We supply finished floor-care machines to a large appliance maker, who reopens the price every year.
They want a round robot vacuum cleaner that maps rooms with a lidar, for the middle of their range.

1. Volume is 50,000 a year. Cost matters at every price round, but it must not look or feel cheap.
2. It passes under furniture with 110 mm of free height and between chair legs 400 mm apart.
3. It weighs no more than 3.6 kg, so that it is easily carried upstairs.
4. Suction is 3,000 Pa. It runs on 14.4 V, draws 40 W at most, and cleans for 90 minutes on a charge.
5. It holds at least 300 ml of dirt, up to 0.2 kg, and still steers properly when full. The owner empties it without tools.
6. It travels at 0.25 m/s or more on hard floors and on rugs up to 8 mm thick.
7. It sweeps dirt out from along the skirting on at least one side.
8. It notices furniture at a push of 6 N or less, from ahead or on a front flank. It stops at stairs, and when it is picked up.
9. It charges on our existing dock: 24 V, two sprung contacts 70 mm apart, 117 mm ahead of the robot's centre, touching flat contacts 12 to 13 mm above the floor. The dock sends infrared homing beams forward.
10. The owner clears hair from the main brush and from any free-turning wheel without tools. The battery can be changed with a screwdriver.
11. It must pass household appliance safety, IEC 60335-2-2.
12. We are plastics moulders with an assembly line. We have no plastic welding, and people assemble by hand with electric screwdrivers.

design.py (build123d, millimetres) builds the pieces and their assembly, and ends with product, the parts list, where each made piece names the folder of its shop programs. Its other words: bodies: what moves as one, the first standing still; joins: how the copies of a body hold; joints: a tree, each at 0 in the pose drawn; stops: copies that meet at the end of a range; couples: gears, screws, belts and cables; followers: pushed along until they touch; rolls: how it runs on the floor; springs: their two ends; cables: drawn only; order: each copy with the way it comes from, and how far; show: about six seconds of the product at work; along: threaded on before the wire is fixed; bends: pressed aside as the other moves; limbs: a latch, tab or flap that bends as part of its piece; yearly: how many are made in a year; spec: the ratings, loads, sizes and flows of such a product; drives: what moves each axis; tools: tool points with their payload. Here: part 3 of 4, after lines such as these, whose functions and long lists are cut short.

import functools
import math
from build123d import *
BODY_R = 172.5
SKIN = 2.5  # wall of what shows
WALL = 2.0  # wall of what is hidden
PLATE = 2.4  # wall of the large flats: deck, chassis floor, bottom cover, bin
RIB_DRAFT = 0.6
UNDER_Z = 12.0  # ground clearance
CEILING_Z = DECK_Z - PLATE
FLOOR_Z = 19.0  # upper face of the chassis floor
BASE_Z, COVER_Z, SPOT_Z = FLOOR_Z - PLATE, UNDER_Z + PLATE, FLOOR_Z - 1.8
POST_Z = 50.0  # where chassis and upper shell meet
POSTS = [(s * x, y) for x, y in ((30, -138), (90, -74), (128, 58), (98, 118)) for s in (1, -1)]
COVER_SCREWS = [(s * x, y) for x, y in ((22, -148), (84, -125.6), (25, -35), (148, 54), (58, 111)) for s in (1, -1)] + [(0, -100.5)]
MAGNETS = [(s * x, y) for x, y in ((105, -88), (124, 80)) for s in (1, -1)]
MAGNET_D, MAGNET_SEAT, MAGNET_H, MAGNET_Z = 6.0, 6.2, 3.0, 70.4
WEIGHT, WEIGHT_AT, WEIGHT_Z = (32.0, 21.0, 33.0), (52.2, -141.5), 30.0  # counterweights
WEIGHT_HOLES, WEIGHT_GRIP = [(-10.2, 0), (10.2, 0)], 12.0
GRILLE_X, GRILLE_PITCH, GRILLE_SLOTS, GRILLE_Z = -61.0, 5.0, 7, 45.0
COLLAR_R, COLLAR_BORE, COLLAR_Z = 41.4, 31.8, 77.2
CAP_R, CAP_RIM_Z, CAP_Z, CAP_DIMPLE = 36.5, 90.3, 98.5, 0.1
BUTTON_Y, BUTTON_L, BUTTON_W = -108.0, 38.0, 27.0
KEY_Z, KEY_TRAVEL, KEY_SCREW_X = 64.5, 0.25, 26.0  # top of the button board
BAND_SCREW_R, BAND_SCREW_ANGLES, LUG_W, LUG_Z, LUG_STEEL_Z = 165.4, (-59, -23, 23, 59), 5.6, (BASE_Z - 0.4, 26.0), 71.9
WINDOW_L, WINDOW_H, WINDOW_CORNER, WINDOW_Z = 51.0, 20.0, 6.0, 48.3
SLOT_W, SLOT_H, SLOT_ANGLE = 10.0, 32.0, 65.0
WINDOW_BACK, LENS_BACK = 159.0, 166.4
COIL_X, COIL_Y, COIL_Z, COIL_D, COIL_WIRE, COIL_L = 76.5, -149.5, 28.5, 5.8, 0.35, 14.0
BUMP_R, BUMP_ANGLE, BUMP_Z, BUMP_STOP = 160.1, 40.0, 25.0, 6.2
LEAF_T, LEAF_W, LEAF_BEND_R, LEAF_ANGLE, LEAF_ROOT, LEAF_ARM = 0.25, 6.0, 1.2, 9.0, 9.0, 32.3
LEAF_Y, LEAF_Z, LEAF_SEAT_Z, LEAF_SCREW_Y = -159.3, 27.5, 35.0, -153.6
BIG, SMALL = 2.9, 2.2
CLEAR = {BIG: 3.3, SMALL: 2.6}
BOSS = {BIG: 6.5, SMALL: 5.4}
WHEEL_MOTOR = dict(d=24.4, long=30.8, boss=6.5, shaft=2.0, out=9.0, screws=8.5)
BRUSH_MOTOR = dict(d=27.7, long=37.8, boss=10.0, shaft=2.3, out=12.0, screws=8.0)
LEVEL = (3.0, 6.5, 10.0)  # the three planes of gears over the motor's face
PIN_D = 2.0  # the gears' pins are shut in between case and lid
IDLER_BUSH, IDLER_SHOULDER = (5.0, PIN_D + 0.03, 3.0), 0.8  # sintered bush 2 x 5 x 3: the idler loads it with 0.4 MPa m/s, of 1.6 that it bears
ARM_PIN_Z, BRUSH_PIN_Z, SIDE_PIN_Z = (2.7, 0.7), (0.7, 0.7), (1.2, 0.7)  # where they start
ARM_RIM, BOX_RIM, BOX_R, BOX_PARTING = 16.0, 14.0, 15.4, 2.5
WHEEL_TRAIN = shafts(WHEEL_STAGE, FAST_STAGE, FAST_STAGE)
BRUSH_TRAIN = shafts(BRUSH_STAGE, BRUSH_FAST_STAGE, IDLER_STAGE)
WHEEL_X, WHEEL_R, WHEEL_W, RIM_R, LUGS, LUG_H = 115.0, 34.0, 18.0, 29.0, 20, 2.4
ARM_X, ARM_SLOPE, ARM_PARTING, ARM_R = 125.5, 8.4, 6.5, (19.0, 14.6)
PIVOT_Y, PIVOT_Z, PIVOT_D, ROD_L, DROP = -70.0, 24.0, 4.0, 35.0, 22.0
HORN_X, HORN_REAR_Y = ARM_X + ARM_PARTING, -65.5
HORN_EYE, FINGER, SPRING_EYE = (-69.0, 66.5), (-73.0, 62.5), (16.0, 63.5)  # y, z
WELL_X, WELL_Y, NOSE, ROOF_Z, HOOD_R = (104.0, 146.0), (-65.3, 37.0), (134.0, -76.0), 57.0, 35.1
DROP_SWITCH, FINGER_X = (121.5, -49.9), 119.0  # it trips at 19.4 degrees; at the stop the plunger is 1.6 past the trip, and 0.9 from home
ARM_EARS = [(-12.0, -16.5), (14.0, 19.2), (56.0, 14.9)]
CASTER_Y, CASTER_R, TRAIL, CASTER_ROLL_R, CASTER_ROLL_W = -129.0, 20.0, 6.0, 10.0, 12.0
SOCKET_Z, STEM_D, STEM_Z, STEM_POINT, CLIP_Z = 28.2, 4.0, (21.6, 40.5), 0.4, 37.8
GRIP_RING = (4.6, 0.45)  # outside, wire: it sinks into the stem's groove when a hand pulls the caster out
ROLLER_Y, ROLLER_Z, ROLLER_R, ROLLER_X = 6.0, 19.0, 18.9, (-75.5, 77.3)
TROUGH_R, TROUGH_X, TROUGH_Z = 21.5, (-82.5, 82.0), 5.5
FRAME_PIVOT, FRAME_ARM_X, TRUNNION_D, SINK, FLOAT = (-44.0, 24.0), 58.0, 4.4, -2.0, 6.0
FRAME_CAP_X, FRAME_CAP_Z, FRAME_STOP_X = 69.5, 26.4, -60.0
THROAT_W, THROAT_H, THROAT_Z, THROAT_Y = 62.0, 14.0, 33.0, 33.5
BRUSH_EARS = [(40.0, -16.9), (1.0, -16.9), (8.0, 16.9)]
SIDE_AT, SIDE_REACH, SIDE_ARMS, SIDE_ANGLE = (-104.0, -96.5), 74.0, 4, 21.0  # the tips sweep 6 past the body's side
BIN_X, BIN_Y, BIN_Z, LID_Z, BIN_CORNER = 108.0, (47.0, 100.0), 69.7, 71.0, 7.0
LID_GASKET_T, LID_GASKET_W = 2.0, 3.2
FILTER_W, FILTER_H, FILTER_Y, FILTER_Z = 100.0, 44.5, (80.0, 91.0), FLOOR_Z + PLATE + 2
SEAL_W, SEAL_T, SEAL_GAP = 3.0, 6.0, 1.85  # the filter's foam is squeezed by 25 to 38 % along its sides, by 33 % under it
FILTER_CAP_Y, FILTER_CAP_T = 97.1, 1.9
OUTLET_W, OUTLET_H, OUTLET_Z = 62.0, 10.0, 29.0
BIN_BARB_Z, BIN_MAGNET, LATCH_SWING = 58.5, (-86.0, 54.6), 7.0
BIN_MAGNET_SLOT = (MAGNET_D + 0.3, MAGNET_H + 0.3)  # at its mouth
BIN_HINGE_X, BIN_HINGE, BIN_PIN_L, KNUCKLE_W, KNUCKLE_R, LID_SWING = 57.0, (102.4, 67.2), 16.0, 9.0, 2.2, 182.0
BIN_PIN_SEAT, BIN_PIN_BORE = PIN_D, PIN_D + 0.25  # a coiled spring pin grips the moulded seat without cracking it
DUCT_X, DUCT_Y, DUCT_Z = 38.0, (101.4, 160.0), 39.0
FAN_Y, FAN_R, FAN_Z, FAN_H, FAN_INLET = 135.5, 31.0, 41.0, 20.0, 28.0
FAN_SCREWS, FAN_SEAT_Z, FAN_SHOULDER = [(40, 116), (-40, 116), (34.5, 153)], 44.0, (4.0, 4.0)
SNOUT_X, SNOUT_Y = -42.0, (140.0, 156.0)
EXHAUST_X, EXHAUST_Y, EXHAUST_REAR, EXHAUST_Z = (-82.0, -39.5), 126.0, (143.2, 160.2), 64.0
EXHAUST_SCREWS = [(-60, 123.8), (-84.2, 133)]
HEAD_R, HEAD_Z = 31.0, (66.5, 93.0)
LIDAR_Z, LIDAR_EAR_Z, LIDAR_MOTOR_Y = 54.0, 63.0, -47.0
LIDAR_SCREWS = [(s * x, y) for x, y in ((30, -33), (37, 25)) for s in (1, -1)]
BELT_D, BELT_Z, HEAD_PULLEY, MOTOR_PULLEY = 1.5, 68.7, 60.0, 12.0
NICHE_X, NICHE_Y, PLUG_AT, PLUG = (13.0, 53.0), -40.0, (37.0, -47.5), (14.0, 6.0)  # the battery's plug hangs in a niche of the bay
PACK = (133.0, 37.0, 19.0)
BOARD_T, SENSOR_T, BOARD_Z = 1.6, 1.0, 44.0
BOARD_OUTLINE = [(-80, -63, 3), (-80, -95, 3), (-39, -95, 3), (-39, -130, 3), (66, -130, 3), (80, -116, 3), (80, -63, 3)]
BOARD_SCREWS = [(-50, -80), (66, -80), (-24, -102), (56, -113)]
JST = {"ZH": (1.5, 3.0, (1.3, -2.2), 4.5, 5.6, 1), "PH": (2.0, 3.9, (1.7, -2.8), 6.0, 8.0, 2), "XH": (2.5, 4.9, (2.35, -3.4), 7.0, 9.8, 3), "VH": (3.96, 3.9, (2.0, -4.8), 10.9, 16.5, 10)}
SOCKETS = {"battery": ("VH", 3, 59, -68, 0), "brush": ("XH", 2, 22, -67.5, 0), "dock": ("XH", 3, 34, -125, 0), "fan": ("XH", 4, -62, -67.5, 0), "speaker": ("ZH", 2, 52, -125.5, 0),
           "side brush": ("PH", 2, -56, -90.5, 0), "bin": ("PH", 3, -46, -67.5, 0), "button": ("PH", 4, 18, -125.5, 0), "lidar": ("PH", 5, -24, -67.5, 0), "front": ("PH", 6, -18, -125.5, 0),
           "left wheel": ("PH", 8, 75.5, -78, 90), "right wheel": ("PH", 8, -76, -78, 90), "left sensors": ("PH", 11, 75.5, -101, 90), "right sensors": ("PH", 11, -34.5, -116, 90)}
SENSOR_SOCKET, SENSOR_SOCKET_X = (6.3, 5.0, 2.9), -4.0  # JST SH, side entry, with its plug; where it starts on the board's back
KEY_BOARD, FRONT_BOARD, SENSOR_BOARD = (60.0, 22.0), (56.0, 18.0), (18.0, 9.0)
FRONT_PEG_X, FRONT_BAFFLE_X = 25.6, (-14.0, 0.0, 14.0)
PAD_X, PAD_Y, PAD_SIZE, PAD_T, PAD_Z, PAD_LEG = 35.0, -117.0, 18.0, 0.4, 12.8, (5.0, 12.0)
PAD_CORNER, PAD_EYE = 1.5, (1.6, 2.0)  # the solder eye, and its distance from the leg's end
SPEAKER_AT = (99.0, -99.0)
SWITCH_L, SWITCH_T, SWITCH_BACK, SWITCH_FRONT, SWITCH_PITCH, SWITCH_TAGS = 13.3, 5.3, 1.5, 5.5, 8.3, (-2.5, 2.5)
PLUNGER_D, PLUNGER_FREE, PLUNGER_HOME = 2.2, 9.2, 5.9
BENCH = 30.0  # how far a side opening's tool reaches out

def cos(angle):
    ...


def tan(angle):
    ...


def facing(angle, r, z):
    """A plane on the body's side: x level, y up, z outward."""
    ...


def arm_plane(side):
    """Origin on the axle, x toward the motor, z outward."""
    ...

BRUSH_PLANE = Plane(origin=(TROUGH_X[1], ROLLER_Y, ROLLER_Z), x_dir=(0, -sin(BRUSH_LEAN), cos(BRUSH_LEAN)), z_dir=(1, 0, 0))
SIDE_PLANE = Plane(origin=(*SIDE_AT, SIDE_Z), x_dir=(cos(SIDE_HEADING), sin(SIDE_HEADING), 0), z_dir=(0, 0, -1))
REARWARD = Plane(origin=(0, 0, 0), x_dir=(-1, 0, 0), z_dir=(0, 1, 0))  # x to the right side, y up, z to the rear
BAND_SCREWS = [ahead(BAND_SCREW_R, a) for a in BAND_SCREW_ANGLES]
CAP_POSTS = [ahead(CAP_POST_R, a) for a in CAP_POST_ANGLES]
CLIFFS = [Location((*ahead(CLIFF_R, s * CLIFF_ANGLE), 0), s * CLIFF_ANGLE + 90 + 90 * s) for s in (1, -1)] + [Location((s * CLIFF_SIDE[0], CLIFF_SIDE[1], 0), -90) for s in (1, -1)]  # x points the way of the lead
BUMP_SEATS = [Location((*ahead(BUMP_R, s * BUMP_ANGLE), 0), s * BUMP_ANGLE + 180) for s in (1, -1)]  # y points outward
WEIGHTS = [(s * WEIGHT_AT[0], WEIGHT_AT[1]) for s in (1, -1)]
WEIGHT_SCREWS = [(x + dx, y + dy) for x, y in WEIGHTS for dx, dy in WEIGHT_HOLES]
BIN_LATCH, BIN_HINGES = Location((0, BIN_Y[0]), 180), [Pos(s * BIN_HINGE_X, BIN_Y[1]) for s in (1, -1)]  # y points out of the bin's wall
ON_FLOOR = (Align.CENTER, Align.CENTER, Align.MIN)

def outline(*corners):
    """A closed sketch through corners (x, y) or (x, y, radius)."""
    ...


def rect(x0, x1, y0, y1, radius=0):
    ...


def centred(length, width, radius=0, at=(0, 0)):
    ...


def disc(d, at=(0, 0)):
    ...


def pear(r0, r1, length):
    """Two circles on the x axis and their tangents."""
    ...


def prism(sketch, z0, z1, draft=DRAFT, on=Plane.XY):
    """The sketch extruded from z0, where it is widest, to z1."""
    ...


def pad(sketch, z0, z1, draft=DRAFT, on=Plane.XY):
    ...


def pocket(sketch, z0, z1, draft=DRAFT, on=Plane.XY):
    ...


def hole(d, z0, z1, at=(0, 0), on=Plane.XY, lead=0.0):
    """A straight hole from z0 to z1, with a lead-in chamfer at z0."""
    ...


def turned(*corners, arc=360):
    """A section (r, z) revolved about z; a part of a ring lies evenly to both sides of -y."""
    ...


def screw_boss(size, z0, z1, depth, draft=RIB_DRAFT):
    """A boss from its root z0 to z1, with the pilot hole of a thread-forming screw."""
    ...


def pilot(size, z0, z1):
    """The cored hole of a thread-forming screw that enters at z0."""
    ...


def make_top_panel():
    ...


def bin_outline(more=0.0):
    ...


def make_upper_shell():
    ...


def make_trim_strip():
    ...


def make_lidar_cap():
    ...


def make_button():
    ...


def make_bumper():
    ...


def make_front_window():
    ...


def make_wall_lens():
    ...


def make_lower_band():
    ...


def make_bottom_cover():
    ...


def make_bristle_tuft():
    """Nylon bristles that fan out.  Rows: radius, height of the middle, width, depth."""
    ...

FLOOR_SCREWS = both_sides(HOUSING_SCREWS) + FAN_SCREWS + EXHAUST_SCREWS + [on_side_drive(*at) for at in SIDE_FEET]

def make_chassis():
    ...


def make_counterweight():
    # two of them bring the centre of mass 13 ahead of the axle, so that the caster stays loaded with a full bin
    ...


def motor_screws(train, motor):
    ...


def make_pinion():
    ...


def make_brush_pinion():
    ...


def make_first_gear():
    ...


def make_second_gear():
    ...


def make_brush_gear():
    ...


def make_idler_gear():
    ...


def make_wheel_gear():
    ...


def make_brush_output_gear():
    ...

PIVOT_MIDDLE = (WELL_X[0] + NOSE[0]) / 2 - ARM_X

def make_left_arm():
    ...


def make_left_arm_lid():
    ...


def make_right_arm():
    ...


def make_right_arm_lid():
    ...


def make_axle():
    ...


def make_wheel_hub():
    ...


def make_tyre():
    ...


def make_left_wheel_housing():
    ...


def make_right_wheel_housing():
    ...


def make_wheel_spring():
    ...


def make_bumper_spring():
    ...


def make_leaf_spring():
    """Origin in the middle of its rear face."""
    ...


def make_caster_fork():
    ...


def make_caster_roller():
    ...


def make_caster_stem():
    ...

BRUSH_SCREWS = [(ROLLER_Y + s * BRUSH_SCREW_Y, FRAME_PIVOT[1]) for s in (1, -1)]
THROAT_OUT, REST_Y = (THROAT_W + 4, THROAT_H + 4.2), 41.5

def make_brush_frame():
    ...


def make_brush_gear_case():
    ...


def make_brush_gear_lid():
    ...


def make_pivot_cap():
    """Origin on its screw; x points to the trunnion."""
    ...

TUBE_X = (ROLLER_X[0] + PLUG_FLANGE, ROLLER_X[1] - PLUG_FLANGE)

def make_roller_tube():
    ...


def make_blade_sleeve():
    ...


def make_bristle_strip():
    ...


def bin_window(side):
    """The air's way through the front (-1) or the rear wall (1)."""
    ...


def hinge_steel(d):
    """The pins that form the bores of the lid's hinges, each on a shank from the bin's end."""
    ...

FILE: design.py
def make_bin():
    floor, x, (y0, y1), lip = FLOOR_Z + PLATE, FILTER_W / 2 + SEAL_GAP, FILTER_Y, FILTER_W / 2 - 3.5
    with BuildPart() as tub:
        pad(bin_outline(), BIN_Z, FLOOR_Z, RIB_DRAFT)
        fillet(tub.faces().sort_by(Axis.Z)[0].edges(), 2)  # leads it in past bellows and gasket
        with Locations(BIN_LATCH):  # ledges that the lid's latch catches under, with their guides
            ledge = [(3.2, -1.5), (3.2, 1.5), (6, 1.5), (6, 3), (7.5, 3), (7.5, -1.5)]
            add([prism(outline(*[(s * u, v) for u, v in ledge]), BIN_Z, BIN_BARB_Z, RIB_DRAFT) for s in (1, -1)])
        with Locations(*BIN_HINGES):
            add([prism(rect(s * (KNUCKLE_W / 2 + 0.25), s * BIN_PIN_L / 2, -1.5, BIN_HINGE[0] - BIN_Y[1] + 2.4), BIN_Z, 2 * BIN_HINGE[1] - BIN_Z, RIB_DRAFT) for s in (1, -1)])
        add(hinge_steel(BIN_PIN_SEAT), mode=Mode.SUBTRACT)
        pocket(bin_outline(-PLATE), BIN_Z, floor, RIB_DRAFT)
        # chute behind the inlet, so that dirt can't fall back
        w, y = THROAT_W / 2 + 1.5, BIN_Y[0] + 1.2
        pad(outline((-w - 1.8, y), (-w, y), (-w, y + 13), (w, y + 13), (w, y), (w + 1.8, y), (w + 1.8, y + 14.8), (-w - 1.8, y + 14.8)), floor, THROAT_Z + 15, RIB_DRAFT)
        # guides of the filter, which squeeze its seal; its cap lies on their rear lips
        guide = [(x + 2.1, y0 - 2.1), (lip, y0 - 2.1), (lip, y0), (x, y0), (x, BIN_Y[1] - 1.1), (x + 2.1, BIN_Y[1] - 1.1)]
        add([prism(outline(*[(s * u, v) for u, v in guide]), floor, BIN_Z, 0.5) for s in (1, -1)])
        add([prism(rect(s * lip, s * (x + 1.5), y1, y1 + 2.1), floor, BIN_Z - FILTER_CAP_T, 0.5) for s in (1, -1)])
        add([bin_window(1), bin_window(-1)], mode=Mode.SUBTRACT)
    return tub.part


def catch_taper():
    return prism(rect(-6, 6, -0.25, 8), LID_Z + WALL, BIN_BARB_Z - 5, 3)


def catch_window():
    """The steel that forms the barb of the lid's latch comes down through this window, outside the gasket."""
    return catch_taper() & prism(rect(-8, 8, -4, 1.9), LID_Z + WALL, BIN_BARB_Z)


def make_bin_lid():
    top, barb, axis = LID_Z + WALL, BIN_BARB_Z, BIN_HINGE[0] - BIN_Y[1]
    with BuildPart() as lid:
        pad(bin_outline(), LID_Z, top, 0)
        add([prism(centred(2 * BIN_X - 12, 1.4, at=(0, y)), LID_Z, LID_Z - 12, RIB_DRAFT) for y in (BIN_Y[0] + 4.8, BIN_Y[0] + 17, FILTER_Y[0] - 3.7)])  # keep it flat on the gasket
        with Locations(*[(x, BIN_Y[0] + 17) for x in (14, -14)]):  # finger wells
            pad(centred(24, 20, 6), LID_Z, LID_Z - 10, 2)
            pocket(centred(20.4, 16.4, 4.2), top, LID_Z - 8.2, 2)
        with Locations(BIN_LATCH):  # a thumb flicks it outward
            pad(rect(-7.9, 7.9, -1, 3.5), LID_Z, top, 0)
            tab = outline((1.7, LID_Z), (3.3, LID_Z), (3, barb - 4.5), (2, barb - 4.5), (0.6, barb - 0.8), (0.6, barb), (1.6, barb))
            add(prism(tab, -7, 7, 0, Plane.YZ) & catch_taper())
            add(catch_window(), mode=Mode.SUBTRACT)
        with Locations(*BIN_HINGES):  # knuckles
            pad(rect(-KNUCKLE_W / 2, KNUCKLE_W / 2, -1, axis + KNUCKLE_R), LID_Z, top, 0)
            eye = outline(*[(axis + s * r, z, c) for s in (1, -1) for r, z, c in ((KNUCKLE_R, LID_Z, 0), (KNUCKLE_R - 0.1, BIN_HINGE[1] - KNUCKLE_R, 2))[::s]])
            add(prism(eye, -KNUCKLE_W, KNUCKLE_W, 0, Plane.YZ) & prism(centred(KNUCKLE_W, 20), LID_Z, BIN_BARB_Z))
        add(hinge_steel(BIN_PIN_BORE), mode=Mode.SUBTRACT)
        with Locations(BIN_MAGNET):  # the magnet stands on edge behind the front rib, with a pole toward the bin sensor
            (wide, thick), mouth = BIN_MAGNET_SLOT, LID_Z - MAGNET_D
            pad(centred(wide + 2.8, thick + 2.8), LID_Z, mouth, RIB_DRAFT)
            pocket(centred(wide, thick), mouth, LID_Z, RIB_DRAFT)
            pocket(centred(wide + 0.6, thick + 0.6), mouth, mouth + 0.5, 45)  # lead-in
    return lid.part


def make_filter_cap():
    """It carries the filter, and covers the clean room when the bin is emptied. Origin on its upper rear edge; z runs forward."""
    half, front, catch = FILTER_W / 2, FILTER_CAP_Y - FILTER_Y[0], OUTLET_Z + OUTLET_H / 2 - BIN_Z + 0.05
    plate = lambda x: rect(-x, x, -FILTER_CAP_T, 0)
    with BuildPart() as cap:
        pad(plate(half + SEAL_GAP + 0.2), 0, FILTER_CAP_Y - (sum(FILTER_Y) + SEAL_T) / 2 - 0.1, 0.5)
        pad(plate(half + SEAL_GAP + 0.2), 0, -0.3, 0)
        pad(plate(half), 0, front, 0.5)
        pad(plate(15), 0, front + 2, 0.5)  # a finger lifts it by this lip
        pad(rect(-7, 7, catch - 3.4, -1), 0, WALL, 0)  # a leg whose barb catches in the bin's outlet, and lets go at a pull
        pad(outline((catch, 0), (catch - 0.6, -0.9), (catch - 1.1, -0.9), (catch - 3.4, 0)), -7, 7, 0, Plane.YZ)
    return cap.part


def filter_seal_corners():
    x, top = FILTER_W / 2, BIN_Z - FILTER_Z
    half = [(x + SEAL_W, -SEAL_W, 1.5), (x + SEAL_W, top, 0.5), (x, top, 0), (x, 0, 0)]
    return half + [(-u, v, radius) for u, v, radius in half[::-1]]


def make_filter_seal():
    with BuildPart() as seal:
        pad(outline(*filter_seal_corners()), 0, SEAL_T, 0)
    return seal.part


def lid_gasket_openings():
    """Corners of the dirty and of the clean room. The bar between them lies on the filter's cap, seal and guides."""
    w, bar = LID_GASKET_W, sum(FILTER_Y) / 2
    x, y0, y1, r, guide = BIN_X - w, BIN_Y[0] + w, BIN_Y[1] - w, BIN_CORNER - w, FILTER_W / 2 + SEAL_GAP + 1.1
    half = [(x, y0, r), (x, y1, r), (guide + 2, y1, 1), (guide + 2, bar - 2, 1)]
    clean = [(guide - 2, bar + 2, 1), (guide - 2, y1, 1)]
    return [corners + [(-u, v, radius) for u, v, radius in corners[::-1]] for corners in (half, clean)]


def make_lid_gasket():
    with BuildPart() as gasket:
        pad(bin_outline(), 0, LID_GASKET_T, 0)
        for corners in lid_gasket_openings():
            pocket(outline(*corners), 0, LID_GASKET_T, 0)
    return gasket.part


def duct_outline(inset):
    x, y0, y1 = DUCT_X - inset, DUCT_Y[0] + inset, DUCT_Y[1] - inset
    return outline((-x, y0, max(3 - inset, 0)), (x, y0, max(3 - inset, 0)), (x, y1, 22 - inset), (-x, y1, 22 - inset))


def duct_mouth():
    return prism(centred(OUTLET_W, OUTLET_H, 2, (0, OUTLET_Z)), DUCT_Y[0] - BENCH * 2, DUCT_Y[0] + 3, 0, REARWARD)


def make_fan_duct():
    with BuildPart() as duct:
        pad(duct_outline(0), FLOOR_Z, DUCT_Z)
        with Locations(*FAN_SCREWS):
            screw_boss(BIG, FLOOR_Z, FAN_SEAT_Z, 11.5)
            pilot(BIG, FLOOR_Z, FLOOR_Z + 11.5)
        pocket(duct_outline(WALL), FLOOR_Z, DUCT_Z - WALL)
        hole(FAN_INLET, DUCT_Z, DUCT_Z - WALL, (0, FAN_Y))
        add(duct_mouth(), mode=Mode.SUBTRACT)
    return duct.part


SNOUT_Z = (FAN_Z + 2, FAN_Z + FAN_H - 2)
EXHAUST_TURN = math.degrees(math.atan2(EXHAUST_REAR[1] - EXHAUST_REAR[0], EXHAUST_X[1] - EXHAUST_X[0]))


def exhaust_windows():
    """For the fan's snout, and toward the grille."""
    return [prism(rect(SNOUT_Y[0] - 0.3, SNOUT_Y[1] + 0.3, SNOUT_Z[0] - 0.3, SNOUT_Z[1] + 0.3), EXHAUST_X[1] + BENCH * 2, EXHAUST_X[1] - 3.2, 0, Plane.YZ),
            prism(centred(31, 24, 2, (-GRILLE_X + 1, GRILLE_Z)), BODY_R + BENCH, EXHAUST_REAR[0] - 4, 0, REARWARD)]


def make_exhaust_duct():
    (x0, x1), (r0, r1), slope = EXHAUST_X, EXHAUST_REAR, tan(EXHAUST_TURN)
    shape = lambda m: outline((x0 + m, EXHAUST_Y + m, 3 - m), (x1 - m, EXHAUST_Y + m, 3 - m), (x1 - m, r1 - m * (slope + 1 / cos(EXHAUST_TURN)) + 1.2, 0), (x0 + m, r0 + m * (slope - 1 / cos(EXHAUST_TURN)) + 1.2, 0))
    with BuildPart() as duct:
        pad(shape(0), FLOOR_Z, EXHAUST_Z, RIB_DRAFT)
        with Locations(*EXHAUST_SCREWS):
            pad(disc(BOSS[BIG]), FLOOR_Z, FLOOR_Z + 9)
            pilot(BIG, FLOOR_Z, FLOOR_Z + 9)
        pocket(shape(WALL), FLOOR_Z, EXHAUST_Z - WALL, RIB_DRAFT)
        add(exhaust_windows(), mode=Mode.SUBTRACT)
    return duct.part


# Die-cut pieces: length, width, corner, the same of the opening, thickness
CUT = {"bin gasket": ((OUTLET_W + 10, OUTLET_H + 8, 3), (OUTLET_W, OUTLET_H, 2), 3.0), "exhaust foam": ((40, 32, 2), None, 5.0), "battery pad": ((110, 24, 3), None, 2.0),
       "light baffle": ((3, 5.4, 0.5), None, 2.5), "front baffle": ((10, 17, 0.5), None, 3.0)}
RINGS = {"fan gasket": (44.0, FAN_INLET, 3.0), "felt washer": (20.0, 8.4, 1.0)}


def die_cut(name):
    outside, opening, thick = CUT[name]
    with BuildPart() as piece:
        pad(centred(*outside), 0, thick, 0)
        if opening:
            pocket(centred(*opening), 0, thick, 0)
    return piece.part


def ring(outside, bore, width):
    with BuildPart() as piece:
        Cylinder(outside / 2, width, align=ON_FLOOR)
        Cylinder(bore / 2, width, align=ON_FLOOR, mode=Mode.SUBTRACT)
    return piece.part


def make_bin_gasket():
    return die_cut("bin gasket")


def make_exhaust_foam():
    return die_cut("exhaust foam")


def make_battery_pad():
    return die_cut("battery pad")


def make_light_baffle():
    return die_cut("light baffle")


def make_front_baffle():
    """A wall from the front board to its pane: between the dock's two receivers, and between them and the obstacle lamp and its receiver."""
    return die_cut("front baffle")


def make_fan_gasket():
    return ring(*RINGS["fan gasket"])


def make_felt_washer():
    return ring(*RINGS["felt washer"])


# ---------------------------------------------------------------- electrics
def make_cliff_lens():
    shoulder = COVER_Z
    with BuildPart() as lens:
        pad(centred(21, 12, 1.2), shoulder, BASE_Z, 0)
        pad(centred(17.2, 7.8, 2.1), shoulder, UNDER_Z + 0.3, 3)
        pocket(centred(SENSOR_BOARD[0] + 0.2, SENSOR_BOARD[1] + 0.2), BASE_Z, BASE_Z - SENSOR_T, 0)
        pocket(centred(15, 5.6, 1), BASE_Z - SENSOR_T, UNDER_Z + 1.5, 3)
    return lens.part


def make_charging_pad():
    """Origin on its upper face."""
    half, t, (wide, high) = PAD_SIZE / 2, PAD_T, PAD_LEG
    leg = outline((half - 1, -t), (half + 2 * t, -t, 2 * t), (half + 2 * t, high), (half + t, high), (half + t, 0, t), (half - 1, 0))
    with BuildPart() as plate:
        pad(centred(PAD_SIZE, PAD_SIZE, PAD_CORNER), -t, 0, 0)
        with PolarLocations(0, 2):
            pad(leg, -wide / 2, wide / 2, 0, Plane.YZ)
        hole(PAD_EYE[0], -half - 2, half + 2, (0, high - PAD_EYE[1]), Plane.XZ)  # solder eyes
    return plate.part


def board(sketch, thick, holes=(), d=0):
    with BuildPart() as plate:
        pad(sketch, 0, thick, 0)
        for at in holes:
            hole(d, 0, thick, at)
    return plate.part


def main_board_blank():
    return board(outline(*BOARD_OUTLINE), BOARD_T, BOARD_SCREWS, 3.2)


def make_main_board():
    family, pins, x, y, _ = SOCKETS["battery"]
    with BuildPart() as plate:
        add(main_board_blank())
        with Locations((x, y)), GridLocations(JST[family][0], 0, pins, 1):  # for the battery socket's stout pins
            hole(1.7, 0, BOARD_T)
    return plate.part


def make_button_board():
    return board(centred(*KEY_BOARD, 2), BOARD_T, [(KEY_SCREW_X, 0), (-KEY_SCREW_X, 0)], 2.4)


def make_front_board():
    return board(centred(*FRONT_BOARD, 2), SENSOR_T, [(FRONT_PEG_X, 0), (-FRONT_PEG_X, 0)], 2.0)


def make_sensor_board():
    return board(centred(*SENSOR_BOARD, 1), SENSOR_T)


# ---------------------------------------------------------------- bought parts
def make_screw(d, length, head, high, point):
    with BuildPart() as screw:
        add(turned((0, -length), (d / 2 - point[0], -length), (d / 2, point[1] - length), (d / 2, 0), (head / 2, 0), (head / 2, high * 0.5), (head / 3.1, high), (0, high)))
        for size in ((head * 0.52, head * 0.12), (head * 0.12, head * 0.52)):  # cross recess
            pocket(centred(*size), high, high * 0.4, 0)
    return screw.part

def make_shoulder_screw():
    """Its shoulder seats on the boss, so that the head squeezes the fan's grommet by a ninth and no more."""
    d, high = FAN_SHOULDER
    with BuildPart() as screw:
        add(make_screw(BIG, high + 8, 5.5, 2.6, (1.15, 2.32)))
        pad(disc(d), 0, -high, 0)
        pad(disc(8), 0, 0.8, 0)
    return screw.part


def make_pin(d, length):
    with BuildPart() as pin:
        Cylinder(d / 2, length, align=ON_FLOOR)
        chamfer(pin.edges().filter_by(GeomType.CIRCLE), d / 10)
    return pin.part


def make_spring_pin(d, length):
    with BuildPart() as pin:
        add(make_pin(d + 0.02, length))
        hole(d - 0.5, 0, length)
    return pin.part


def make_magnet():
    with BuildPart() as magnet:
        Cylinder(MAGNET_D / 2, MAGNET_H, align=ON_FLOOR)
        chamfer(magnet.edges().filter_by(GeomType.CIRCLE), 0.15)
    return magnet.part


def make_grip_ring():
    outside, wire = GRIP_RING
    with BuildPart() as clip:
        with BuildSketch(Plane.XZ):
            with Locations(((outside - wire) / 2, wire / 2)):
                Circle(wire / 2)
        revolve(axis=Axis.Z, revolution_arc=310)
    return clip.part


def make_motor(motor, encoder=False):
    d, long = motor["d"], motor["long"]
    with BuildPart() as can:
        add(turned((0, motor["boss"] / 5), (motor["boss"] / 2, motor["boss"] / 5), (motor["boss"] / 2, 0), (d / 2, 0, 0.9), (d / 2, 4 - long), (d / 2 - 0.5, 4 - long), (d / 2 - 0.5, -long), (4, -long), (4, -long - 2), (0, -long - 2)))
        hole(motor["shaft"] + 0.04, 3, -long - 2 if encoder else -3)
        with Locations((0, motor["screws"]), (0, -motor["screws"])):
            hole(2.5, 0, -3.8)
        with Locations((0, d / 3), (0, -d / 3)):
            pad(centred(2.6, 0.4), -long, -long - (2 if encoder else 4.5), 0)  # terminals
    return can.part


def make_motor_shaft(motor, encoder=False):
    tail = -motor["long"] - 4
    with BuildPart() as shaft:
        add(make_pin(motor["shaft"], motor["out"] - (tail - 2 if encoder else -2.9)).moved(Pos(0, 0, tail - 2 if encoder else -2.9)))
        if encoder:
            pad(disc(11), tail, tail - 2.5, 0)  # magnet disc
    return shaft.part


def make_encoder_board():
    z = -WHEEL_MOTOR["long"] - 2
    with BuildPart() as encoder:
        pad(disc(WHEEL_MOTOR["d"] - 0.6), z, z - 1.2, 0)
        hole(3, z, z - 1.2)
        with PolarLocations(7.2, 2, 135, 180):  # Hall sensors
            pad(centred(1.6, 4), z - 1.2, z - 4.4, 0)
        pad(centred(3.6, 10.5, at=(8.3, 0)), z - 1.2, z - 5.4, 0)  # socket
    return encoder.part


def make_socket(family, pins):
    """A JST header with its keyed plug."""
    pitch, ends, (y0, y1), high, plugged, _ = JST[family]
    half = (pitch * (pins - 1) + ends) / 2
    with BuildPart() as socket:
        pad(rect(-half, half, y0, y1), 0, high, 0)
        pad(rect(0.05 - half, half - 0.05, y0 - 0.5, y1 + 0.6), high, plugged, 0)
        pocket(centred(max(2 * half - 4.4, 1.5), 0.6, at=(0, y0 - 0.2)), high, 2, 0)  # keyway
    return socket.part


def make_sensor_socket():
    """It lies on the board's back, and its lead leaves along the board, toward +x."""
    (long, wide, high), x = SENSOR_SOCKET, SENSOR_SOCKET_X
    with BuildPart() as socket:
        pad(rect(x, x + long - 2, -wide / 2, wide / 2), 0, -high, 0)
        pad(rect(x + long - 2, x + long, 0.5 - wide / 2, wide / 2 - 0.5), -0.2, 0.1 - high, 0)
    return socket.part


def make_battery_plug():
    """A panel socket with the pack's latched plug in it. z = 0 is the upper face of the bay's roof."""
    (wide, deep), x = PLUG, PLUG[0] / 2
    with BuildPart() as plug:
        pad(centred(wide, deep), -8, 5, 0)
        pad(centred(wide + 5, deep + 2), 0, 1.2, 0)
        pad(centred(wide - 1, deep - 1), -8, -12, 0)
        pad(centred(5, 1.6, at=(0, deep / 2 - 0.8)), -8, -11, 0)  # latch
        for s in (1, -1):  # wings that catch under the roof
            wing = [(x - 1, -8), (x + 0.7, -8), (x + 1.9, -WALL - 0.7), (x + 1.9, -WALL - 0.1), (x + 0.9, -WALL - 0.1), (x + 0.2, -7), (x - 1, -7)]
            pad(outline(*[(s * u, v) for u, v in wing]), -2, 2, 0, Plane.XZ)
    return plug.part


def make_battery():
    length, width, high = PACK
    with BuildPart() as pack:
        pad(centred(width, high, high / 2 - 1, (0, high / 2)), -length / 2, length / 2, 0, Plane.YZ)
    return pack.part


def make_bin_sensor():
    with BuildPart() as sensor:
        pad(centred(12, 7, 1), 0, 3, 0)
    return sensor.part


def make_filter():
    high, (y0, y1) = FILTER_H, (FILTER_Y[0] + 1.3, FILTER_Y[1] - 0.05)
    with BuildPart() as panel:
        pad(rect(-FILTER_W / 2, FILTER_W / 2, y0, y1), 0, high, 0)
        pocket(rect(2.5 - FILTER_W / 2, FILTER_W / 2 - 2.5, 2.5, high - 2.5), y0, y1, 0, REARWARD)
        with Locations(*[Location((4.7 * (k - 9.5), (y0 + y1) / 2), 17 if k % 2 else -17) for k in range(20)]):  # pleats
            pad(centred(0.6, y1 - y0 - 0.8), 2.5, high - 2.5, 0)
    return panel.part


def make_mesh():
    high = FILTER_H
    with BuildPart() as screen:
        pad(rect(-FILTER_W / 2, FILTER_W / 2, FILTER_Y[0] + 0.05, FILTER_Y[0] + 1.3), 0, high, 0)
        add([prism(centred(10.6, 9.8, at=(11.4 * (i - 3.5), high / 2 + 10.6 * (k - 1.5))), FILTER_Y[0], FILTER_Y[1], 0, REARWARD) for i in range(8) for k in range(4)], mode=Mode.SUBTRACT)
    return screen.part


def make_fan_housing():
    """Origin on the fan's axis, at the floor."""
    top, ear = FAN_Z + FAN_H, FAN_SEAT_Z + 1.5
    snout = lambda m: prism(rect(SNOUT_Y[0] - FAN_Y + m, SNOUT_Y[1] - FAN_Y - m, SNOUT_Z[0] + m, SNOUT_Z[1] - m), SNOUT_X, -10, 0, Plane.YZ)
    with BuildPart() as fan:
        add(turned((0, FAN_Z), (FAN_R, FAN_Z, 3), (FAN_R, top, 4), (0, top)))
        add(snout(0))
        for x, y in FAN_SCREWS:
            with Locations(Rot(0, 0, math.degrees(math.atan2(y - FAN_Y, x)))):
                reach = math.hypot(x, y - FAN_Y)
                pad(rect(FAN_R - 5, reach + 5.5, -5.5, 5.5, 5), ear, ear + 1.5, 0)
                hole(RUBBER_GROMMET_HOLE, ear, ear + 1.5, (reach, 0))
        add([turned((0, FAN_Z + 1.5), (FAN_R - 1.5, FAN_Z + 1.5, 1.5), (FAN_R - 1.5, top - 1.5, 2.5), (0, top - 1.5)), snout(1.2)], mode=Mode.SUBTRACT)
        hole(FAN_INLET, FAN_Z, FAN_Z + 2)
        pad(disc(20), top - 6, top + 2.5, 0)  # motor
        pad(centred(34, 30, 5), top + 2.5, top + 3.7, 0)  # its controller
        pad(centred(4, 10, at=(-14, 0)), top + 3.7, top + 7, 0)
        hole(3.06, top - 6, top + 1)
    return fan.part


def make_fan_impeller():
    back = FAN_Z + 11
    with BuildPart() as impeller:
        pad(disc(50), back, back + 1.4, 0)
        pad(disc(3), back, FAN_Z + FAN_H + 0.8, 0)
        with PolarLocations(18.5, 9):
            with Locations(Rot(0, 0, 50)):
                pad(centred(15, 0.9), back, FAN_Z + 3.4, 0)
        add(ring(50, FAN_INLET, 1).moved(Pos(0, 0, FAN_Z + 2.4)))
    return impeller.part


LIDAR_BEARING_Z, LIDAR_PLATE_Z = HEAD_Z[0] - 7.5, HEAD_Z[0] - 4.5


def make_lidar_base():
    top = HEAD_Z[0] - 0.5
    with BuildPart() as base:
        add(turned((0, LIDAR_Z), (33.5, LIDAR_Z, 2), (34, top), (32, top), (31.7, LIDAR_Z + 2), (21, LIDAR_Z + 2), (21, top), (18.5, top), (18.5, LIDAR_BEARING_Z), (17, LIDAR_BEARING_Z), (17, LIDAR_Z + 2), (0, LIDAR_Z + 2)))
        tray = prism(disc(65), LIDAR_Z, top, 0)
        add(prism(rect(-14, 14, LIDAR_MOTOR_Y - 14, -10, 13), LIDAR_PLATE_Z, LIDAR_PLATE_Z + 2, 0) - tray)
        hole(6.1, LIDAR_PLATE_Z, top, (0, LIDAR_MOTOR_Y))
        for x, y in LIDAR_SCREWS:
            ear = Rot(0, 0, math.degrees(math.atan2(y, x))) * prism(rect(24, math.hypot(x, y) + 4.2, -4.2, 4.2, 4), LIDAR_EAR_Z - 2.2, LIDAR_EAR_Z, 0)
            add(ear - tray)
            hole(CLEAR[BIG], LIDAR_Z, top, (x, y))
    return base.part


def make_lidar_board():
    """The fixed board with the optical fork and the primary coil."""
    with BuildPart() as plate:
        add(ring(62.6, 42.6, 1.2).moved(Pos(0, 0, LIDAR_Z + 2)))
        pad(centred(6, 5, at=(26.5, 0)), LIDAR_Z + 3.2, LIDAR_Z + 9, 0)
    return plate.part


def make_lidar_head():
    (foot, top), r = HEAD_Z, HEAD_PULLEY / 2
    with BuildPart() as head:
        add(turned((10, LIDAR_BEARING_Z), (12.5, LIDAR_BEARING_Z), (12.5, foot - 0.5), (14, foot - 0.5), (14, foot), (HEAD_R, foot), (HEAD_R, top, 1.5), (0, top), (0, foot), (10, foot)))
        with Locations((0, 0, BELT_Z)):
            Torus(r, BELT_D / 2 + 0.02, mode=Mode.SUBTRACT)
            add(ring(2 * HEAD_R + 2, 2 * r, BELT_D + 0.04).moved(Pos(0, 0, -BELT_D / 2 - 0.02)), mode=Mode.SUBTRACT)
        for x, d in ((-13, 7), (12, 10)):  # laser and receiver
            hole(d, HEAD_R, HEAD_R - 8, (x, (COLLAR_Z + CAP_RIM_Z) / 2), REARWARD)
    return head.part


def make_lidar_motor():
    with BuildPart() as motor:
        add(turned((0, -12.3), (12.2, -12.3), (12.2, 0, 0.8), (3, 0), (3, 1.2), (1.02, 1.2), (1.02, -3), (0, -3)))
    return motor.part


def make_lidar_pulley():
    z, r = BELT_Z - LIDAR_PLATE_Z, MOTOR_PULLEY / 2
    with BuildPart() as pulley:
        pad(disc(2), -2.9, z, 0)
        pad(disc(2 * r + 2), z - 2, z + 2, 0)
        with Locations((0, 0, z)):
            Torus(r, BELT_D / 2 + 0.02, mode=Mode.SUBTRACT)
            add(ring(2 * r + 4, 2 * r, BELT_D + 0.04).moved(Pos(0, 0, -BELT_D / 2 - 0.02)), mode=Mode.SUBTRACT)
    return pulley.part


def make_lidar_belt():
    path = pear(HEAD_PULLEY / 2, MOTOR_PULLEY / 2, -LIDAR_MOTOR_Y).outer_wire()
    with BuildPart() as belt:
        sweep(Plane(origin=path @ 0, z_dir=path % 0) * disc(BELT_D), path)
    return belt.part


# ---------------------------------------------------------------- bought units, to their data sheets
TACT_SWITCH_W = 6  # body, both ways
TACT_SWITCH_H = 5  # height of the button's top over the board
TACT_SWITCH_HB = 3.5  # height of the body over the board
TACT_SWITCH_BUTTON = 3.5  # button diameter
TACT_SWITCH_RIM = 5  # height of the button's round part; below H if a square head for a cap stands on it
TACT_SWITCH_SQ = 0.0  # side of the square head, 0 if none
TACT_SWITCH_PX = 8  # terminals apart along x, middle of hole or pad
TACT_SWITCH_PY = 4.5  # terminals apart along y
TACT_SWITCH_LEG = 0.7  # terminal width
TACT_SWITCH_PIN = 0  # terminal length below the board's top, 0 for surface mount
TACT_SWITCH_SPAN = 9  # width over the terminals


def make_tact_switch_body():
    side, pin = TACT_SWITCH_W / 2, TACT_SWITCH_PX / 2
    leg = [(side - 0.3, 1), (side - 0.3, 1.3), (side + 0.7, 1.3), (side + 0.7, 0.3), (TACT_SWITCH_SPAN / 2, 0.3), (TACT_SWITCH_SPAN / 2, 0), (side + 0.4, 0), (side + 0.4, 1)]
    if TACT_SWITCH_PIN:  # kinked, so that it holds in the board until it is soldered
        leg = [(side - 0.3, 1), (side - 0.3, 1.3), (pin + 0.15, 1.3), (pin + 0.15, 0), (TACT_SWITCH_SPAN / 2, -1), (pin + 0.15, -2), (pin + 0.1, -TACT_SWITCH_PIN),
               (pin - 0.1, -TACT_SWITCH_PIN), (pin - 0.15, -2), (TACT_SWITCH_SPAN / 2 - 0.3, -1), (pin - 0.15, 0), (pin - 0.15, 1)]
    with BuildPart() as body:
        with Locations((0, 0, (TACT_SWITCH_HB - 0.4) / 2)):
            Box(TACT_SWITCH_W, TACT_SWITCH_W, TACT_SWITCH_HB - 0.4)
        with Locations((0, 0, TACT_SWITCH_HB - 0.2)):
            Box(TACT_SWITCH_W - 0.3, TACT_SWITCH_W - 0.3, 0.4)  # the steel cover
        with Locations(*[(s * 0.38 * TACT_SWITCH_W, t * 0.38 * TACT_SWITCH_W, TACT_SWITCH_HB + 0.1) for s in (-1, 1) for t in (-1, 1)]):
            Cylinder(0.07 * TACT_SWITCH_W, 0.2)  # the pegs that rivet it on
        with Locations((0, 0, TACT_SWITCH_HB)):
            Cylinder(TACT_SWITCH_BUTTON / 2 + 0.1, 2.6, mode=Mode.SUBTRACT)
        for y in (-TACT_SWITCH_PY / 2, TACT_SWITCH_PY / 2):
            with BuildSketch(Plane.XZ.offset(y)):
                with BuildLine():
                    Polyline(*leg, close=True)
                make_face()
                mirror(about=Plane.YZ)
            extrude(amount=TACT_SWITCH_LEG / 2, both=True)
    return body.part


def make_tact_switch_button():
    with BuildPart() as button:
        with Locations((0, 0, TACT_SWITCH_HB - 0.8)):
            Cylinder(TACT_SWITCH_BUTTON / 2, TACT_SWITCH_RIM - TACT_SWITCH_HB + 0.8, align=(Align.CENTER, Align.CENTER, Align.MIN))
        chamfer(button.faces().sort_by(Axis.Z)[-1].edges(), 0.15)
        if TACT_SWITCH_SQ:
            with Locations((0, 0, (TACT_SWITCH_RIM + TACT_SWITCH_H) / 2)):
                Box(TACT_SWITCH_SQ, TACT_SWITCH_SQ, TACT_SWITCH_H - TACT_SWITCH_RIM)  # a cap presses onto it
    return button.part


def make_switch_case():
    """Origin between its pegs; the plunger points along y."""
    with BuildPart() as case:
        pad(rect(-SWITCH_L / 2, SWITCH_L / 2, -SWITCH_BACK, SWITCH_FRONT, 0.4), 0, SWITCH_T, 0)
        with Locations((SWITCH_PITCH / 2, 0), (-SWITCH_PITCH / 2, 0)):
            hole(2, 0, SWITCH_T)
        hole(PLUNGER_D + 0.1, SWITCH_FRONT, PLUNGER_HOME - 5.5, (0, SWITCH_T / 2), REARWARD)
        with Locations(*[(x, 0) for x in SWITCH_TAGS]):  # solder tags
            pad(rect(-0.25, 0.25, -SWITCH_BACK - 3.5, -SWITCH_BACK), SWITCH_T / 2 - 0.6, SWITCH_T / 2 + 0.6, 0)
    return case.part


def make_switch_plunger():
    r = PLUNGER_D / 2
    with BuildPart() as plunger:
        add(turned((0, PLUNGER_FREE - 5.5), (r, PLUNGER_FREE - 5.5), (r, PLUNGER_FREE, 0.4), (0, PLUNGER_FREE)).moved(Pos(0, 0, SWITCH_T / 2) * REARWARD.location))
    return plunger.part


RUBBER_GROMMET_HOLE = 6  # hole in the panel
RUBBER_GROMMET_T = 1.5  # panel thickness
RUBBER_GROMMET_BORE = 4  # bore, for the shoulder screw
RUBBER_GROMMET_OD = 9  # flange diameter
RUBBER_GROMMET_F = 1.5  # flange thickness, each side
RUBBER_GROMMET_H = 4.5  # height over all
RUBBER_GROMMET_SKIN = 0  # skin that closes the bore at the outer face, 0 if open


def make_rubber_grommet_grommet():
    with BuildPart() as grommet:
        with Locations((0, 0, RUBBER_GROMMET_F / 2), (0, 0, -RUBBER_GROMMET_T - RUBBER_GROMMET_F / 2)):
            Cylinder(RUBBER_GROMMET_OD / 2, RUBBER_GROMMET_F)
        fillet(grommet.edges(), 0.4 * RUBBER_GROMMET_F)
        with Locations((0, 0, -RUBBER_GROMMET_T / 2)):
            Cylinder(RUBBER_GROMMET_HOLE / 2, RUBBER_GROMMET_T)  # the groove that the panel sits in
        with Locations((0, 0, RUBBER_GROMMET_F - RUBBER_GROMMET_SKIN)):
            Cylinder(RUBBER_GROMMET_BORE / 2, RUBBER_GROMMET_H - RUBBER_GROMMET_SKIN, align=(Align.CENTER, Align.CENTER, Align.MAX), mode=Mode.SUBTRACT)
        rims = grommet.edges().filter_by(GeomType.CIRCLE).filter_by(lambda e: abs(e.radius - RUBBER_GROMMET_BORE / 2) < 0.01).sort_by(Axis.Z)
        fillet(rims[:1] if RUBBER_GROMMET_SKIN else rims, 0.2 * RUBBER_GROMMET_F)
    return grommet.part


SPEAKER_D = 28  # outside diameter
SPEAKER_H = 5  # depth over all
SPEAKER_RIM = 2  # width of the gasket on the rim
SPEAKER_RIM_H = 0.6  # gasket thickness
SPEAKER_TRAY = 2.6  # basket depth, rim to floor
SPEAKER_FLOOR = 22  # diameter of the basket's floor
SPEAKER_CUP = 13.5  # magnet cup diameter
SPEAKER_VENT = 2.2  # vents in the floor


def make_speaker_basket():
    a, b, g = SPEAKER_D / 2 - SPEAKER_RIM - 0.8, SPEAKER_FLOOR / 2, -SPEAKER_RIM_H
    with BuildPart() as basket:
        with BuildSketch(Plane.XZ):  # 0.5 mm sheet, pressed to a tray with a flat rim
            with BuildLine():
                Polyline((0, -SPEAKER_TRAY), (b, -SPEAKER_TRAY), (a, g), (SPEAKER_D / 2, g), (SPEAKER_D / 2, g - 0.5), (a + 0.5, g - 0.5), (b + 0.4, -SPEAKER_TRAY - 0.5), (0, -SPEAKER_TRAY - 0.5), close=True)
            make_face()
        revolve(axis=Axis.Z)
        with PolarLocations((SPEAKER_CUP + SPEAKER_FLOOR) / 4, 6):
            Cylinder(SPEAKER_VENT / 2, 100, mode=Mode.SUBTRACT)
        with Locations((0, 0, -SPEAKER_H)):
            Cylinder(SPEAKER_CUP / 2, SPEAKER_H - SPEAKER_TRAY, align=(Align.CENTER, Align.CENTER, Align.MIN))  # the magnet in its cup
        fillet(basket.edges().group_by(Axis.Z)[0], 0.5)
    return basket.part


def make_speaker_cone():
    a, g, c = SPEAKER_D / 2 - SPEAKER_RIM, -SPEAKER_RIM_H, SPEAKER_CUP * 0.36
    roll, low = 0.07 * SPEAKER_D, -SPEAKER_TRAY + 0.6
    with BuildPart() as cone:
        with BuildSketch(Plane.XZ):  # rim, roll, cone and dome: one curve drawn twice, 0.25 mm apart
            with BuildLine():
                for up in (0, 0.25):
                    Line((a - 0.02, g + up), (a - 0.8, g + up))
                    ThreePointArc((a - 0.8, g + up), (a - 0.8 - roll / 2, g + up + 0.1 * roll), (a - 0.8 - roll, g + up))
                    Line((a - 0.8 - roll, g + up), (c, low + up))
                    ThreePointArc((c, low + up), (c / 2, low + up + 0.19 * c), (0, low + up + 0.25 * c))
                Line((a - 0.02, g), (a - 0.02, g + 0.25))
                Line((0, low + 0.25 * c), (0, low + 0.25 * c + 0.25))
            make_face()
        revolve(axis=Axis.Z)
    return cone.part


def make_speaker_gasket():
    with BuildPart() as gasket:
        Cylinder(SPEAKER_D / 2, SPEAKER_RIM_H, align=(Align.CENTER, Align.CENTER, Align.MAX))
        Cylinder(SPEAKER_D / 2 - SPEAKER_RIM, SPEAKER_RIM_H, align=(Align.CENTER, Align.CENTER, Align.MAX), mode=Mode.SUBTRACT)
    return gasket.part


def make_speaker_terminals():
    wide = (SPEAKER_FLOOR - SPEAKER_CUP) / 2 - 0.6
    with BuildPart() as terminals:
        with Locations((0, -(SPEAKER_FLOOR + SPEAKER_CUP) / 4, -SPEAKER_TRAY - 0.5)):
            Box(SPEAKER_CUP * 0.38, wide, 0.6, align=(Align.CENTER, Align.CENTER, Align.MAX))
        with Locations((-SPEAKER_CUP * 0.1, -(SPEAKER_FLOOR + SPEAKER_CUP) / 4, -SPEAKER_TRAY - 1.1), (SPEAKER_CUP * 0.1, -(SPEAKER_FLOOR + SPEAKER_CUP) / 4, -SPEAKER_TRAY - 1.1)):
            Cylinder(min(wide, SPEAKER_CUP * 0.2) * 0.4, 0.2, align=(Align.CENTER, Align.CENTER, Align.MAX))  # solder
    return terminals.part


# ---------------------------------------------------------------- places
SIDES = (1, -1)  # left, right
ARMS = [arm_plane(s).location for s in SIDES]
WHEELS = [Plane(origin=(s * WHEEL_X, 0, WHEEL_R), x_dir=(0, 0, -1), z_dir=(s, 0, 0)).location for s in SIDES]
BRUSH_BOX, SIDE_BOX = BRUSH_PLANE.location, SIDE_PLANE.location
ROLLER = BRUSH_BOX * Pos(0, 0, TUBE_X[0] - TROUGH_X[1])
IDLE_CAP = Plane(origin=(ROLLER_X[0] - 1, ROLLER_Y, ROLLER_Z), x_dir=(0, 1, 0), z_dir=(-1, 0, 0)).location
SIDE_BRUSH = Location((*SIDE_AT, 0), SIDE_ANGLE)
CASTER, FAN = Pos(0, CASTER_Y), Pos(0, FAN_Y)
UPWARD = Rot(180, 0, 0)  # a screw that goes in from below
ALONG_X = Rot(0, 90, 0)
SPEAKER = Pos(*SPEAKER_AT, FLOOR_Z) * UPWARD
BELLOWS = Pos(0, THROAT_Y, FRAME_PIVOT[1] + THROAT_OUT[1] / 2) * REARWARD.location
FRONT_BAFFLES = [facing(0, WINDOW_BACK, WINDOW_Z).location * Pos(x - CUT["front baffle"][2] / 2, 0, CUT["front baffle"][0][0] / 2) * ALONG_X for x in FRONT_BAFFLE_X]
SPRING_WAY = Vector(0, SPRING_EYE[0] - HORN_EYE[0], SPRING_EYE[1] - HORN_EYE[1]).normalized()
SPRINGS = [Plane(origin=Vector(s * HORN_X, *HORN_EYE) + SPRING_WAY * 3.6, z_dir=SPRING_WAY).location for s in SIDES]
SENSORS = [facing(s * SLOT_ANGLE, LENS_BACK - SENSOR_T, WINDOW_Z).location * Rot(0, 0, 90) for s in SIDES]
EXHAUST_FOAM = Pos(sum(EXHAUST_X) / 2, sum(EXHAUST_REAR) / 2 + 1.2, FLOOR_Z) * Rot(0, 0, EXHAUST_TURN) * Rot(RIB_DRAFT, 0, 0) * Pos(0, 0, GRILLE_Z - FLOOR_Z) * REARWARD.location
BIN_SENSOR = Pos(BIN_MAGNET[0], BIN_Y[0] - 0.7 - WALL, CEILING_Z) * Rot(RIB_DRAFT, 0, 0) * Pos(0, 0, -5) * Rot(90, 0, 0)
CLIFF_BOARDS = [place * Pos(0, 0, BASE_Z) * UPWARD for place in CLIFFS]
DROP_SWITCHES = [Location((s * DROP_SWITCH[0], DROP_SWITCH[1], ROOF_Z + WALL), 180) for s in SIDES]
BUMP_SWITCHES = [place * Pos(0, 0, BUMP_Z) for place in BUMP_SEATS]


def sockets(*kind):
    socket = make_socket(*kind)
    return [Location((x, y, BOARD_Z + BOARD_T), turn) * socket for family, pins, x, y, turn in SOCKETS.values() if (family, pins) == kind]


if __name__ == "__main__":
    big, small, machine = make_screw(BIG, 9.5, 5.5, 2.41, (1.15, 2.32)), make_screw(SMALL, 6.5, 4.2, 1.83, (0.9, 1.76)), make_screw(2.5, 5, 5, 2.1, (0.3, 0.3))
    magnet, lens, cliff_lens, sensor_board, tuft, felt = make_magnet(), make_wall_lens(), make_cliff_lens(), make_sensor_board(), make_bristle_tuft(), make_felt_washer()
    small_pinion, first_gear, second_gear, wheel_gear, axle, hub, tyre = make_pinion(), make_first_gear(), make_second_gear(), make_wheel_gear(), make_axle(), make_wheel_hub(), make_tyre()
    wheel_motor, wheel_shaft, encoder = make_motor(WHEEL_MOTOR, True), make_motor_shaft(WHEEL_MOTOR, True), make_encoder_board()
    long_pin, short_pin, rod, axle_bush, lid_bush = make_pin(PIN_D, ARM_RIM), make_pin(PIN_D, BOX_RIM), make_pin(PIVOT_D, ROD_L), ring(10, 6, 10), ring(6, 3, 4)
    switch, plunger, sensor_socket, front_baffle = make_switch_case(), make_switch_plunger(), make_sensor_socket(), make_front_baffle()
    wheel_spring, bumper_spring, charging_pad = make_wheel_spring(), make_bumper_spring(), make_charging_pad()
    pivot_cap, bristles, grommet, fan_screw = make_pivot_cap(), make_bristle_strip(), make_rubber_grommet_grommet(), make_shoulder_screw()
    weight, baffle, weight_screw, cap_screw = make_counterweight(), make_light_baffle(), make_screw(BIG, 19, 5.5, 2.41, (1.15, 2.32)), make_screw(SMALL, 9.5, 4.2, 1.83, (0.9, 1.76))
    assembly = Compound(children=[
        Pos() * make_chassis(),  # Chassis-1
        Pos() * make_upper_shell(),  # Upper shell-1
        Pos() * make_trim_strip(),  # Trim strip-1
        Pos() * make_top_panel(),  # Top panel-1
        Pos() * make_lidar_cap(),  # Lidar cap-1
        Pos() * make_bottom_cover(),  # Bottom cover-1
        *[Pos(*at, MAGNET_Z) * magnet for at in MAGNETS],  # Panel magnet
        *[Pos(*at, MAGNET_Z - 0.2 - MAGNET_H) * magnet for at in MAGNETS],  # Shell magnet
        *[Pos(*at, POST_Z - WALL) * UPWARD * big for at in POSTS],  # Shell screw
        *[Pos(*at, BASE_Z - WALL) * UPWARD * big for at in COVER_SCREWS],  # Cover screw
        *[Pos(*at, COLLAR_Z - SKIN) * UPWARD * cap_screw for at in CAP_POSTS],  # Cap screw
        *[Pos(*at, SPOT_Z) * UPWARD * big for at in FLOOR_SCREWS],  # Floor screw
        *[Pos(*at, WEIGHT_Z) * weight for at in WEIGHTS],  # Counterweight
        *[Pos(*at, WEIGHT_Z + WEIGHT_GRIP) * weight_screw for at in WEIGHT_SCREWS],  # Counterweight screw
        # button
        Pos(0, BUTTON_Y) * make_button(),  # Button-1
        Pos(0, BUTTON_Y, KEY_Z - BOARD_T) * make_button_board(),  # Button board-1
        Pos(0, BUTTON_Y, KEY_Z) * make_tact_switch_body(),  # Tactile switch-1
        Pos(0, BUTTON_Y, KEY_Z) * make_tact_switch_button(),  # Tactile switch plunger-1
        *[Pos(s * KEY_SCREW_X, BUTTON_Y, KEY_Z - BOARD_T) * UPWARD * small for s in SIDES],  # Button board screw
        # bumper
        Pos() * make_bumper(),  # Bumper-1
        Pos() * make_lower_band(),  # Lower band-1
        *[Pos(*at, LUG_Z[0] - WALL) * UPWARD * cap_screw for at in BAND_SCREWS],  # Band screw
        facing(0, WINDOW_BACK, WINDOW_Z).location * make_front_window(),  # Front window-1
        facing(0, WINDOW_BACK - SENSOR_T, WINDOW_Z).location * make_front_board(),  # Front board-1
        *[place * front_baffle for place in FRONT_BAFFLES],  # Front baffle
        *[facing(s * SLOT_ANGLE, LENS_BACK, WINDOW_Z).location * lens for s in SIDES],  # Wall lens
        *[place * sensor_board for place in SENSORS],  # Sensor board
        *[place * Pos(0, 0, SENSOR_T) * baffle for place in SENSORS],  # Light baffle
        *[Pos(s * COIL_X, COIL_Y, COIL_Z) * REARWARD.location * bumper_spring for s in SIDES],  # Bumper spring
        Pos(0, LEAF_Y, LEAF_Z) * make_leaf_spring(),  # Leaf spring-1
        Pos(0, LEAF_SCREW_Y, LEAF_SEAT_Z + LEAF_T) * small,  # Leaf screw-1
        *[place * switch for place in BUMP_SWITCHES],  # Bumper switch
        *[place * plunger for place in BUMP_SWITCHES],  # Bumper switch plunger
        # wheel modules
        Pos() * make_left_wheel_housing(),  # Left wheel housing-1
        Pos() * make_right_wheel_housing(),  # Right wheel housing-1
        ARMS[0] * make_left_arm(),  # Left arm-1
        ARMS[1] * make_right_arm(),  # Right arm-1
        ARMS[0] * make_left_arm_lid(),  # Left arm lid-1
        ARMS[1] * make_right_arm_lid(),  # Right arm lid-1
        *[arm * Pos(WHEEL_TRAIN[3], 0) * wheel_motor for arm in ARMS],  # Wheel motor
        *[arm * Pos(WHEEL_TRAIN[3], 0) * wheel_shaft for arm in ARMS],  # Wheel motor shaft
        *[arm * Pos(WHEEL_TRAIN[3], 0) * encoder for arm in ARMS],  # Wheel encoder
        *[arm * Pos(*at, WALL) * machine for arm in ARMS for at in motor_screws(WHEEL_TRAIN, WHEEL_MOTOR)],  # Motor screw
        *[arm * Pos(WHEEL_TRAIN[3], 0) * small_pinion for arm in ARMS],  # Pinion
        *[arm * Pos(WHEEL_TRAIN[2], 0, LEVEL[0]) * first_gear for arm in ARMS],  # First gear
        *[arm * Pos(WHEEL_TRAIN[1], 0, LEVEL[1]) * second_gear for arm in ARMS],  # Second gear
        *[arm * wheel_gear for arm in ARMS],  # Wheel gear
        *[arm * axle for arm in ARMS],  # Axle
        *[arm * Pos(x, 0, z) * long_pin for arm in ARMS for x, z in zip(WHEEL_TRAIN[1:], ARM_PIN_Z)],  # Arm gear pin
        *[arm * Pos(0, 0, -8) * axle_bush for arm in ARMS],  # Axle bush
        *[arm * Pos(0, 0, ARM_RIM - 3.2) * lid_bush for arm in ARMS],  # Lid bush
        *[arm * Pos(x, s * y, ARM_RIM + WALL) * small for s, arm in zip(SIDES, ARMS) for x, y in ARM_EARS],  # Lid screw
        *[place * hub for place in WHEELS],  # Wheel hub
        *[place * tyre for place in WHEELS],  # Tyre
        *[Pos(s * (ARM_X + PIVOT_MIDDLE - ROD_L / 2), PIVOT_Y, PIVOT_Z) * Rot(0, s * 90, 0) * rod for s in SIDES],  # Arm rod
        *[place * wheel_spring for place in SPRINGS],  # Wheel spring
        *[place * switch for place in DROP_SWITCHES],  # Drop switch
        *[place * plunger for place in DROP_SWITCHES],  # Drop switch plunger
        # caster
        CASTER * make_caster_fork(),  # Caster fork-1
        CASTER * make_caster_stem(),  # Caster stem-1
        CASTER * Pos(0, TRAIL, CASTER_ROLL_R) * ALONG_X * make_caster_roller(),  # Caster roller-1
        CASTER * Pos(-9, TRAIL, CASTER_ROLL_R) * ALONG_X * make_pin(3, 18),  # Caster pin-1
        CASTER * Pos(0, 0, CLIP_Z) * make_grip_ring(),  # Caster clip-1
        # main brush
        Pos() * make_brush_frame(),  # Brush frame-1
        BRUSH_BOX * make_brush_gear_case(),  # Brush gear case-1
        BRUSH_BOX * make_brush_gear_lid(),  # Brush gear lid-1
        BRUSH_BOX * Pos(BRUSH_TRAIN[3], 0) * make_motor(BRUSH_MOTOR),  # Brush motor-1
        BRUSH_BOX * Pos(BRUSH_TRAIN[3], 0) * make_motor_shaft(BRUSH_MOTOR),  # Brush motor shaft-1
        *[BRUSH_BOX * Pos(*at, WALL) * machine for at in motor_screws(BRUSH_TRAIN, BRUSH_MOTOR)],  # Motor screw

        BRUSH_BOX * Pos(BRUSH_TRAIN[3], 0) * make_brush_pinion(),  # Brush pinion-1
        BRUSH_BOX * Pos(BRUSH_TRAIN[2], 0, LEVEL[0]) * make_idler_gear(),  # Idler gear-1
        BRUSH_BOX * Pos(BRUSH_TRAIN[2], 0, LEVEL[0] + IDLER_SHOULDER) * ring(*IDLER_BUSH),  # Idler bush-1
        BRUSH_BOX * Pos(BRUSH_TRAIN[1], 0, LEVEL[0]) * make_brush_gear(),  # Brush gear-1
        BRUSH_BOX * make_brush_output_gear(),  # Brush output gear-1
        *[BRUSH_BOX * Pos(x, 0, z) * short_pin for x, z in zip(BRUSH_TRAIN[1:], BRUSH_PIN_Z)],  # Gear pin
        BRUSH_BOX * Pos(0, 0, -2.5) * ring(19, 13.2, 5),  # Drive bearing outer ring-1
        BRUSH_BOX * Pos(0, 0, -2.5) * ring(12.9, 10, 5),  # Drive bearing inner ring-1
        *[BRUSH_BOX * Pos(*at, BOX_RIM + WALL) * small for at in BRUSH_EARS],  # Lid screw
        *[Pos(TROUGH_X[1] + BOX_PARTING, *at) * ALONG_X * big for at in BRUSH_SCREWS],  # Gear case screw
        *[Location((s * FRAME_CAP_X, FRAME_PIVOT[0], FRAME_CAP_Z), 90 + 90 * s) * pivot_cap for s in SIDES],  # Pivot cap
        *[Pos(s * FRAME_CAP_X, FRAME_PIVOT[0], FRAME_CAP_Z + WALL) * big for s in SIDES],  # Pivot screw
        ROLLER * make_roller_tube(),  # Roller tube-1
        ROLLER * make_blade_sleeve(),  # Blade sleeve-1
        *[ROLLER * Rot(0, 0, turn) * bristles for turn in (0, 180)],  # Bristle strip
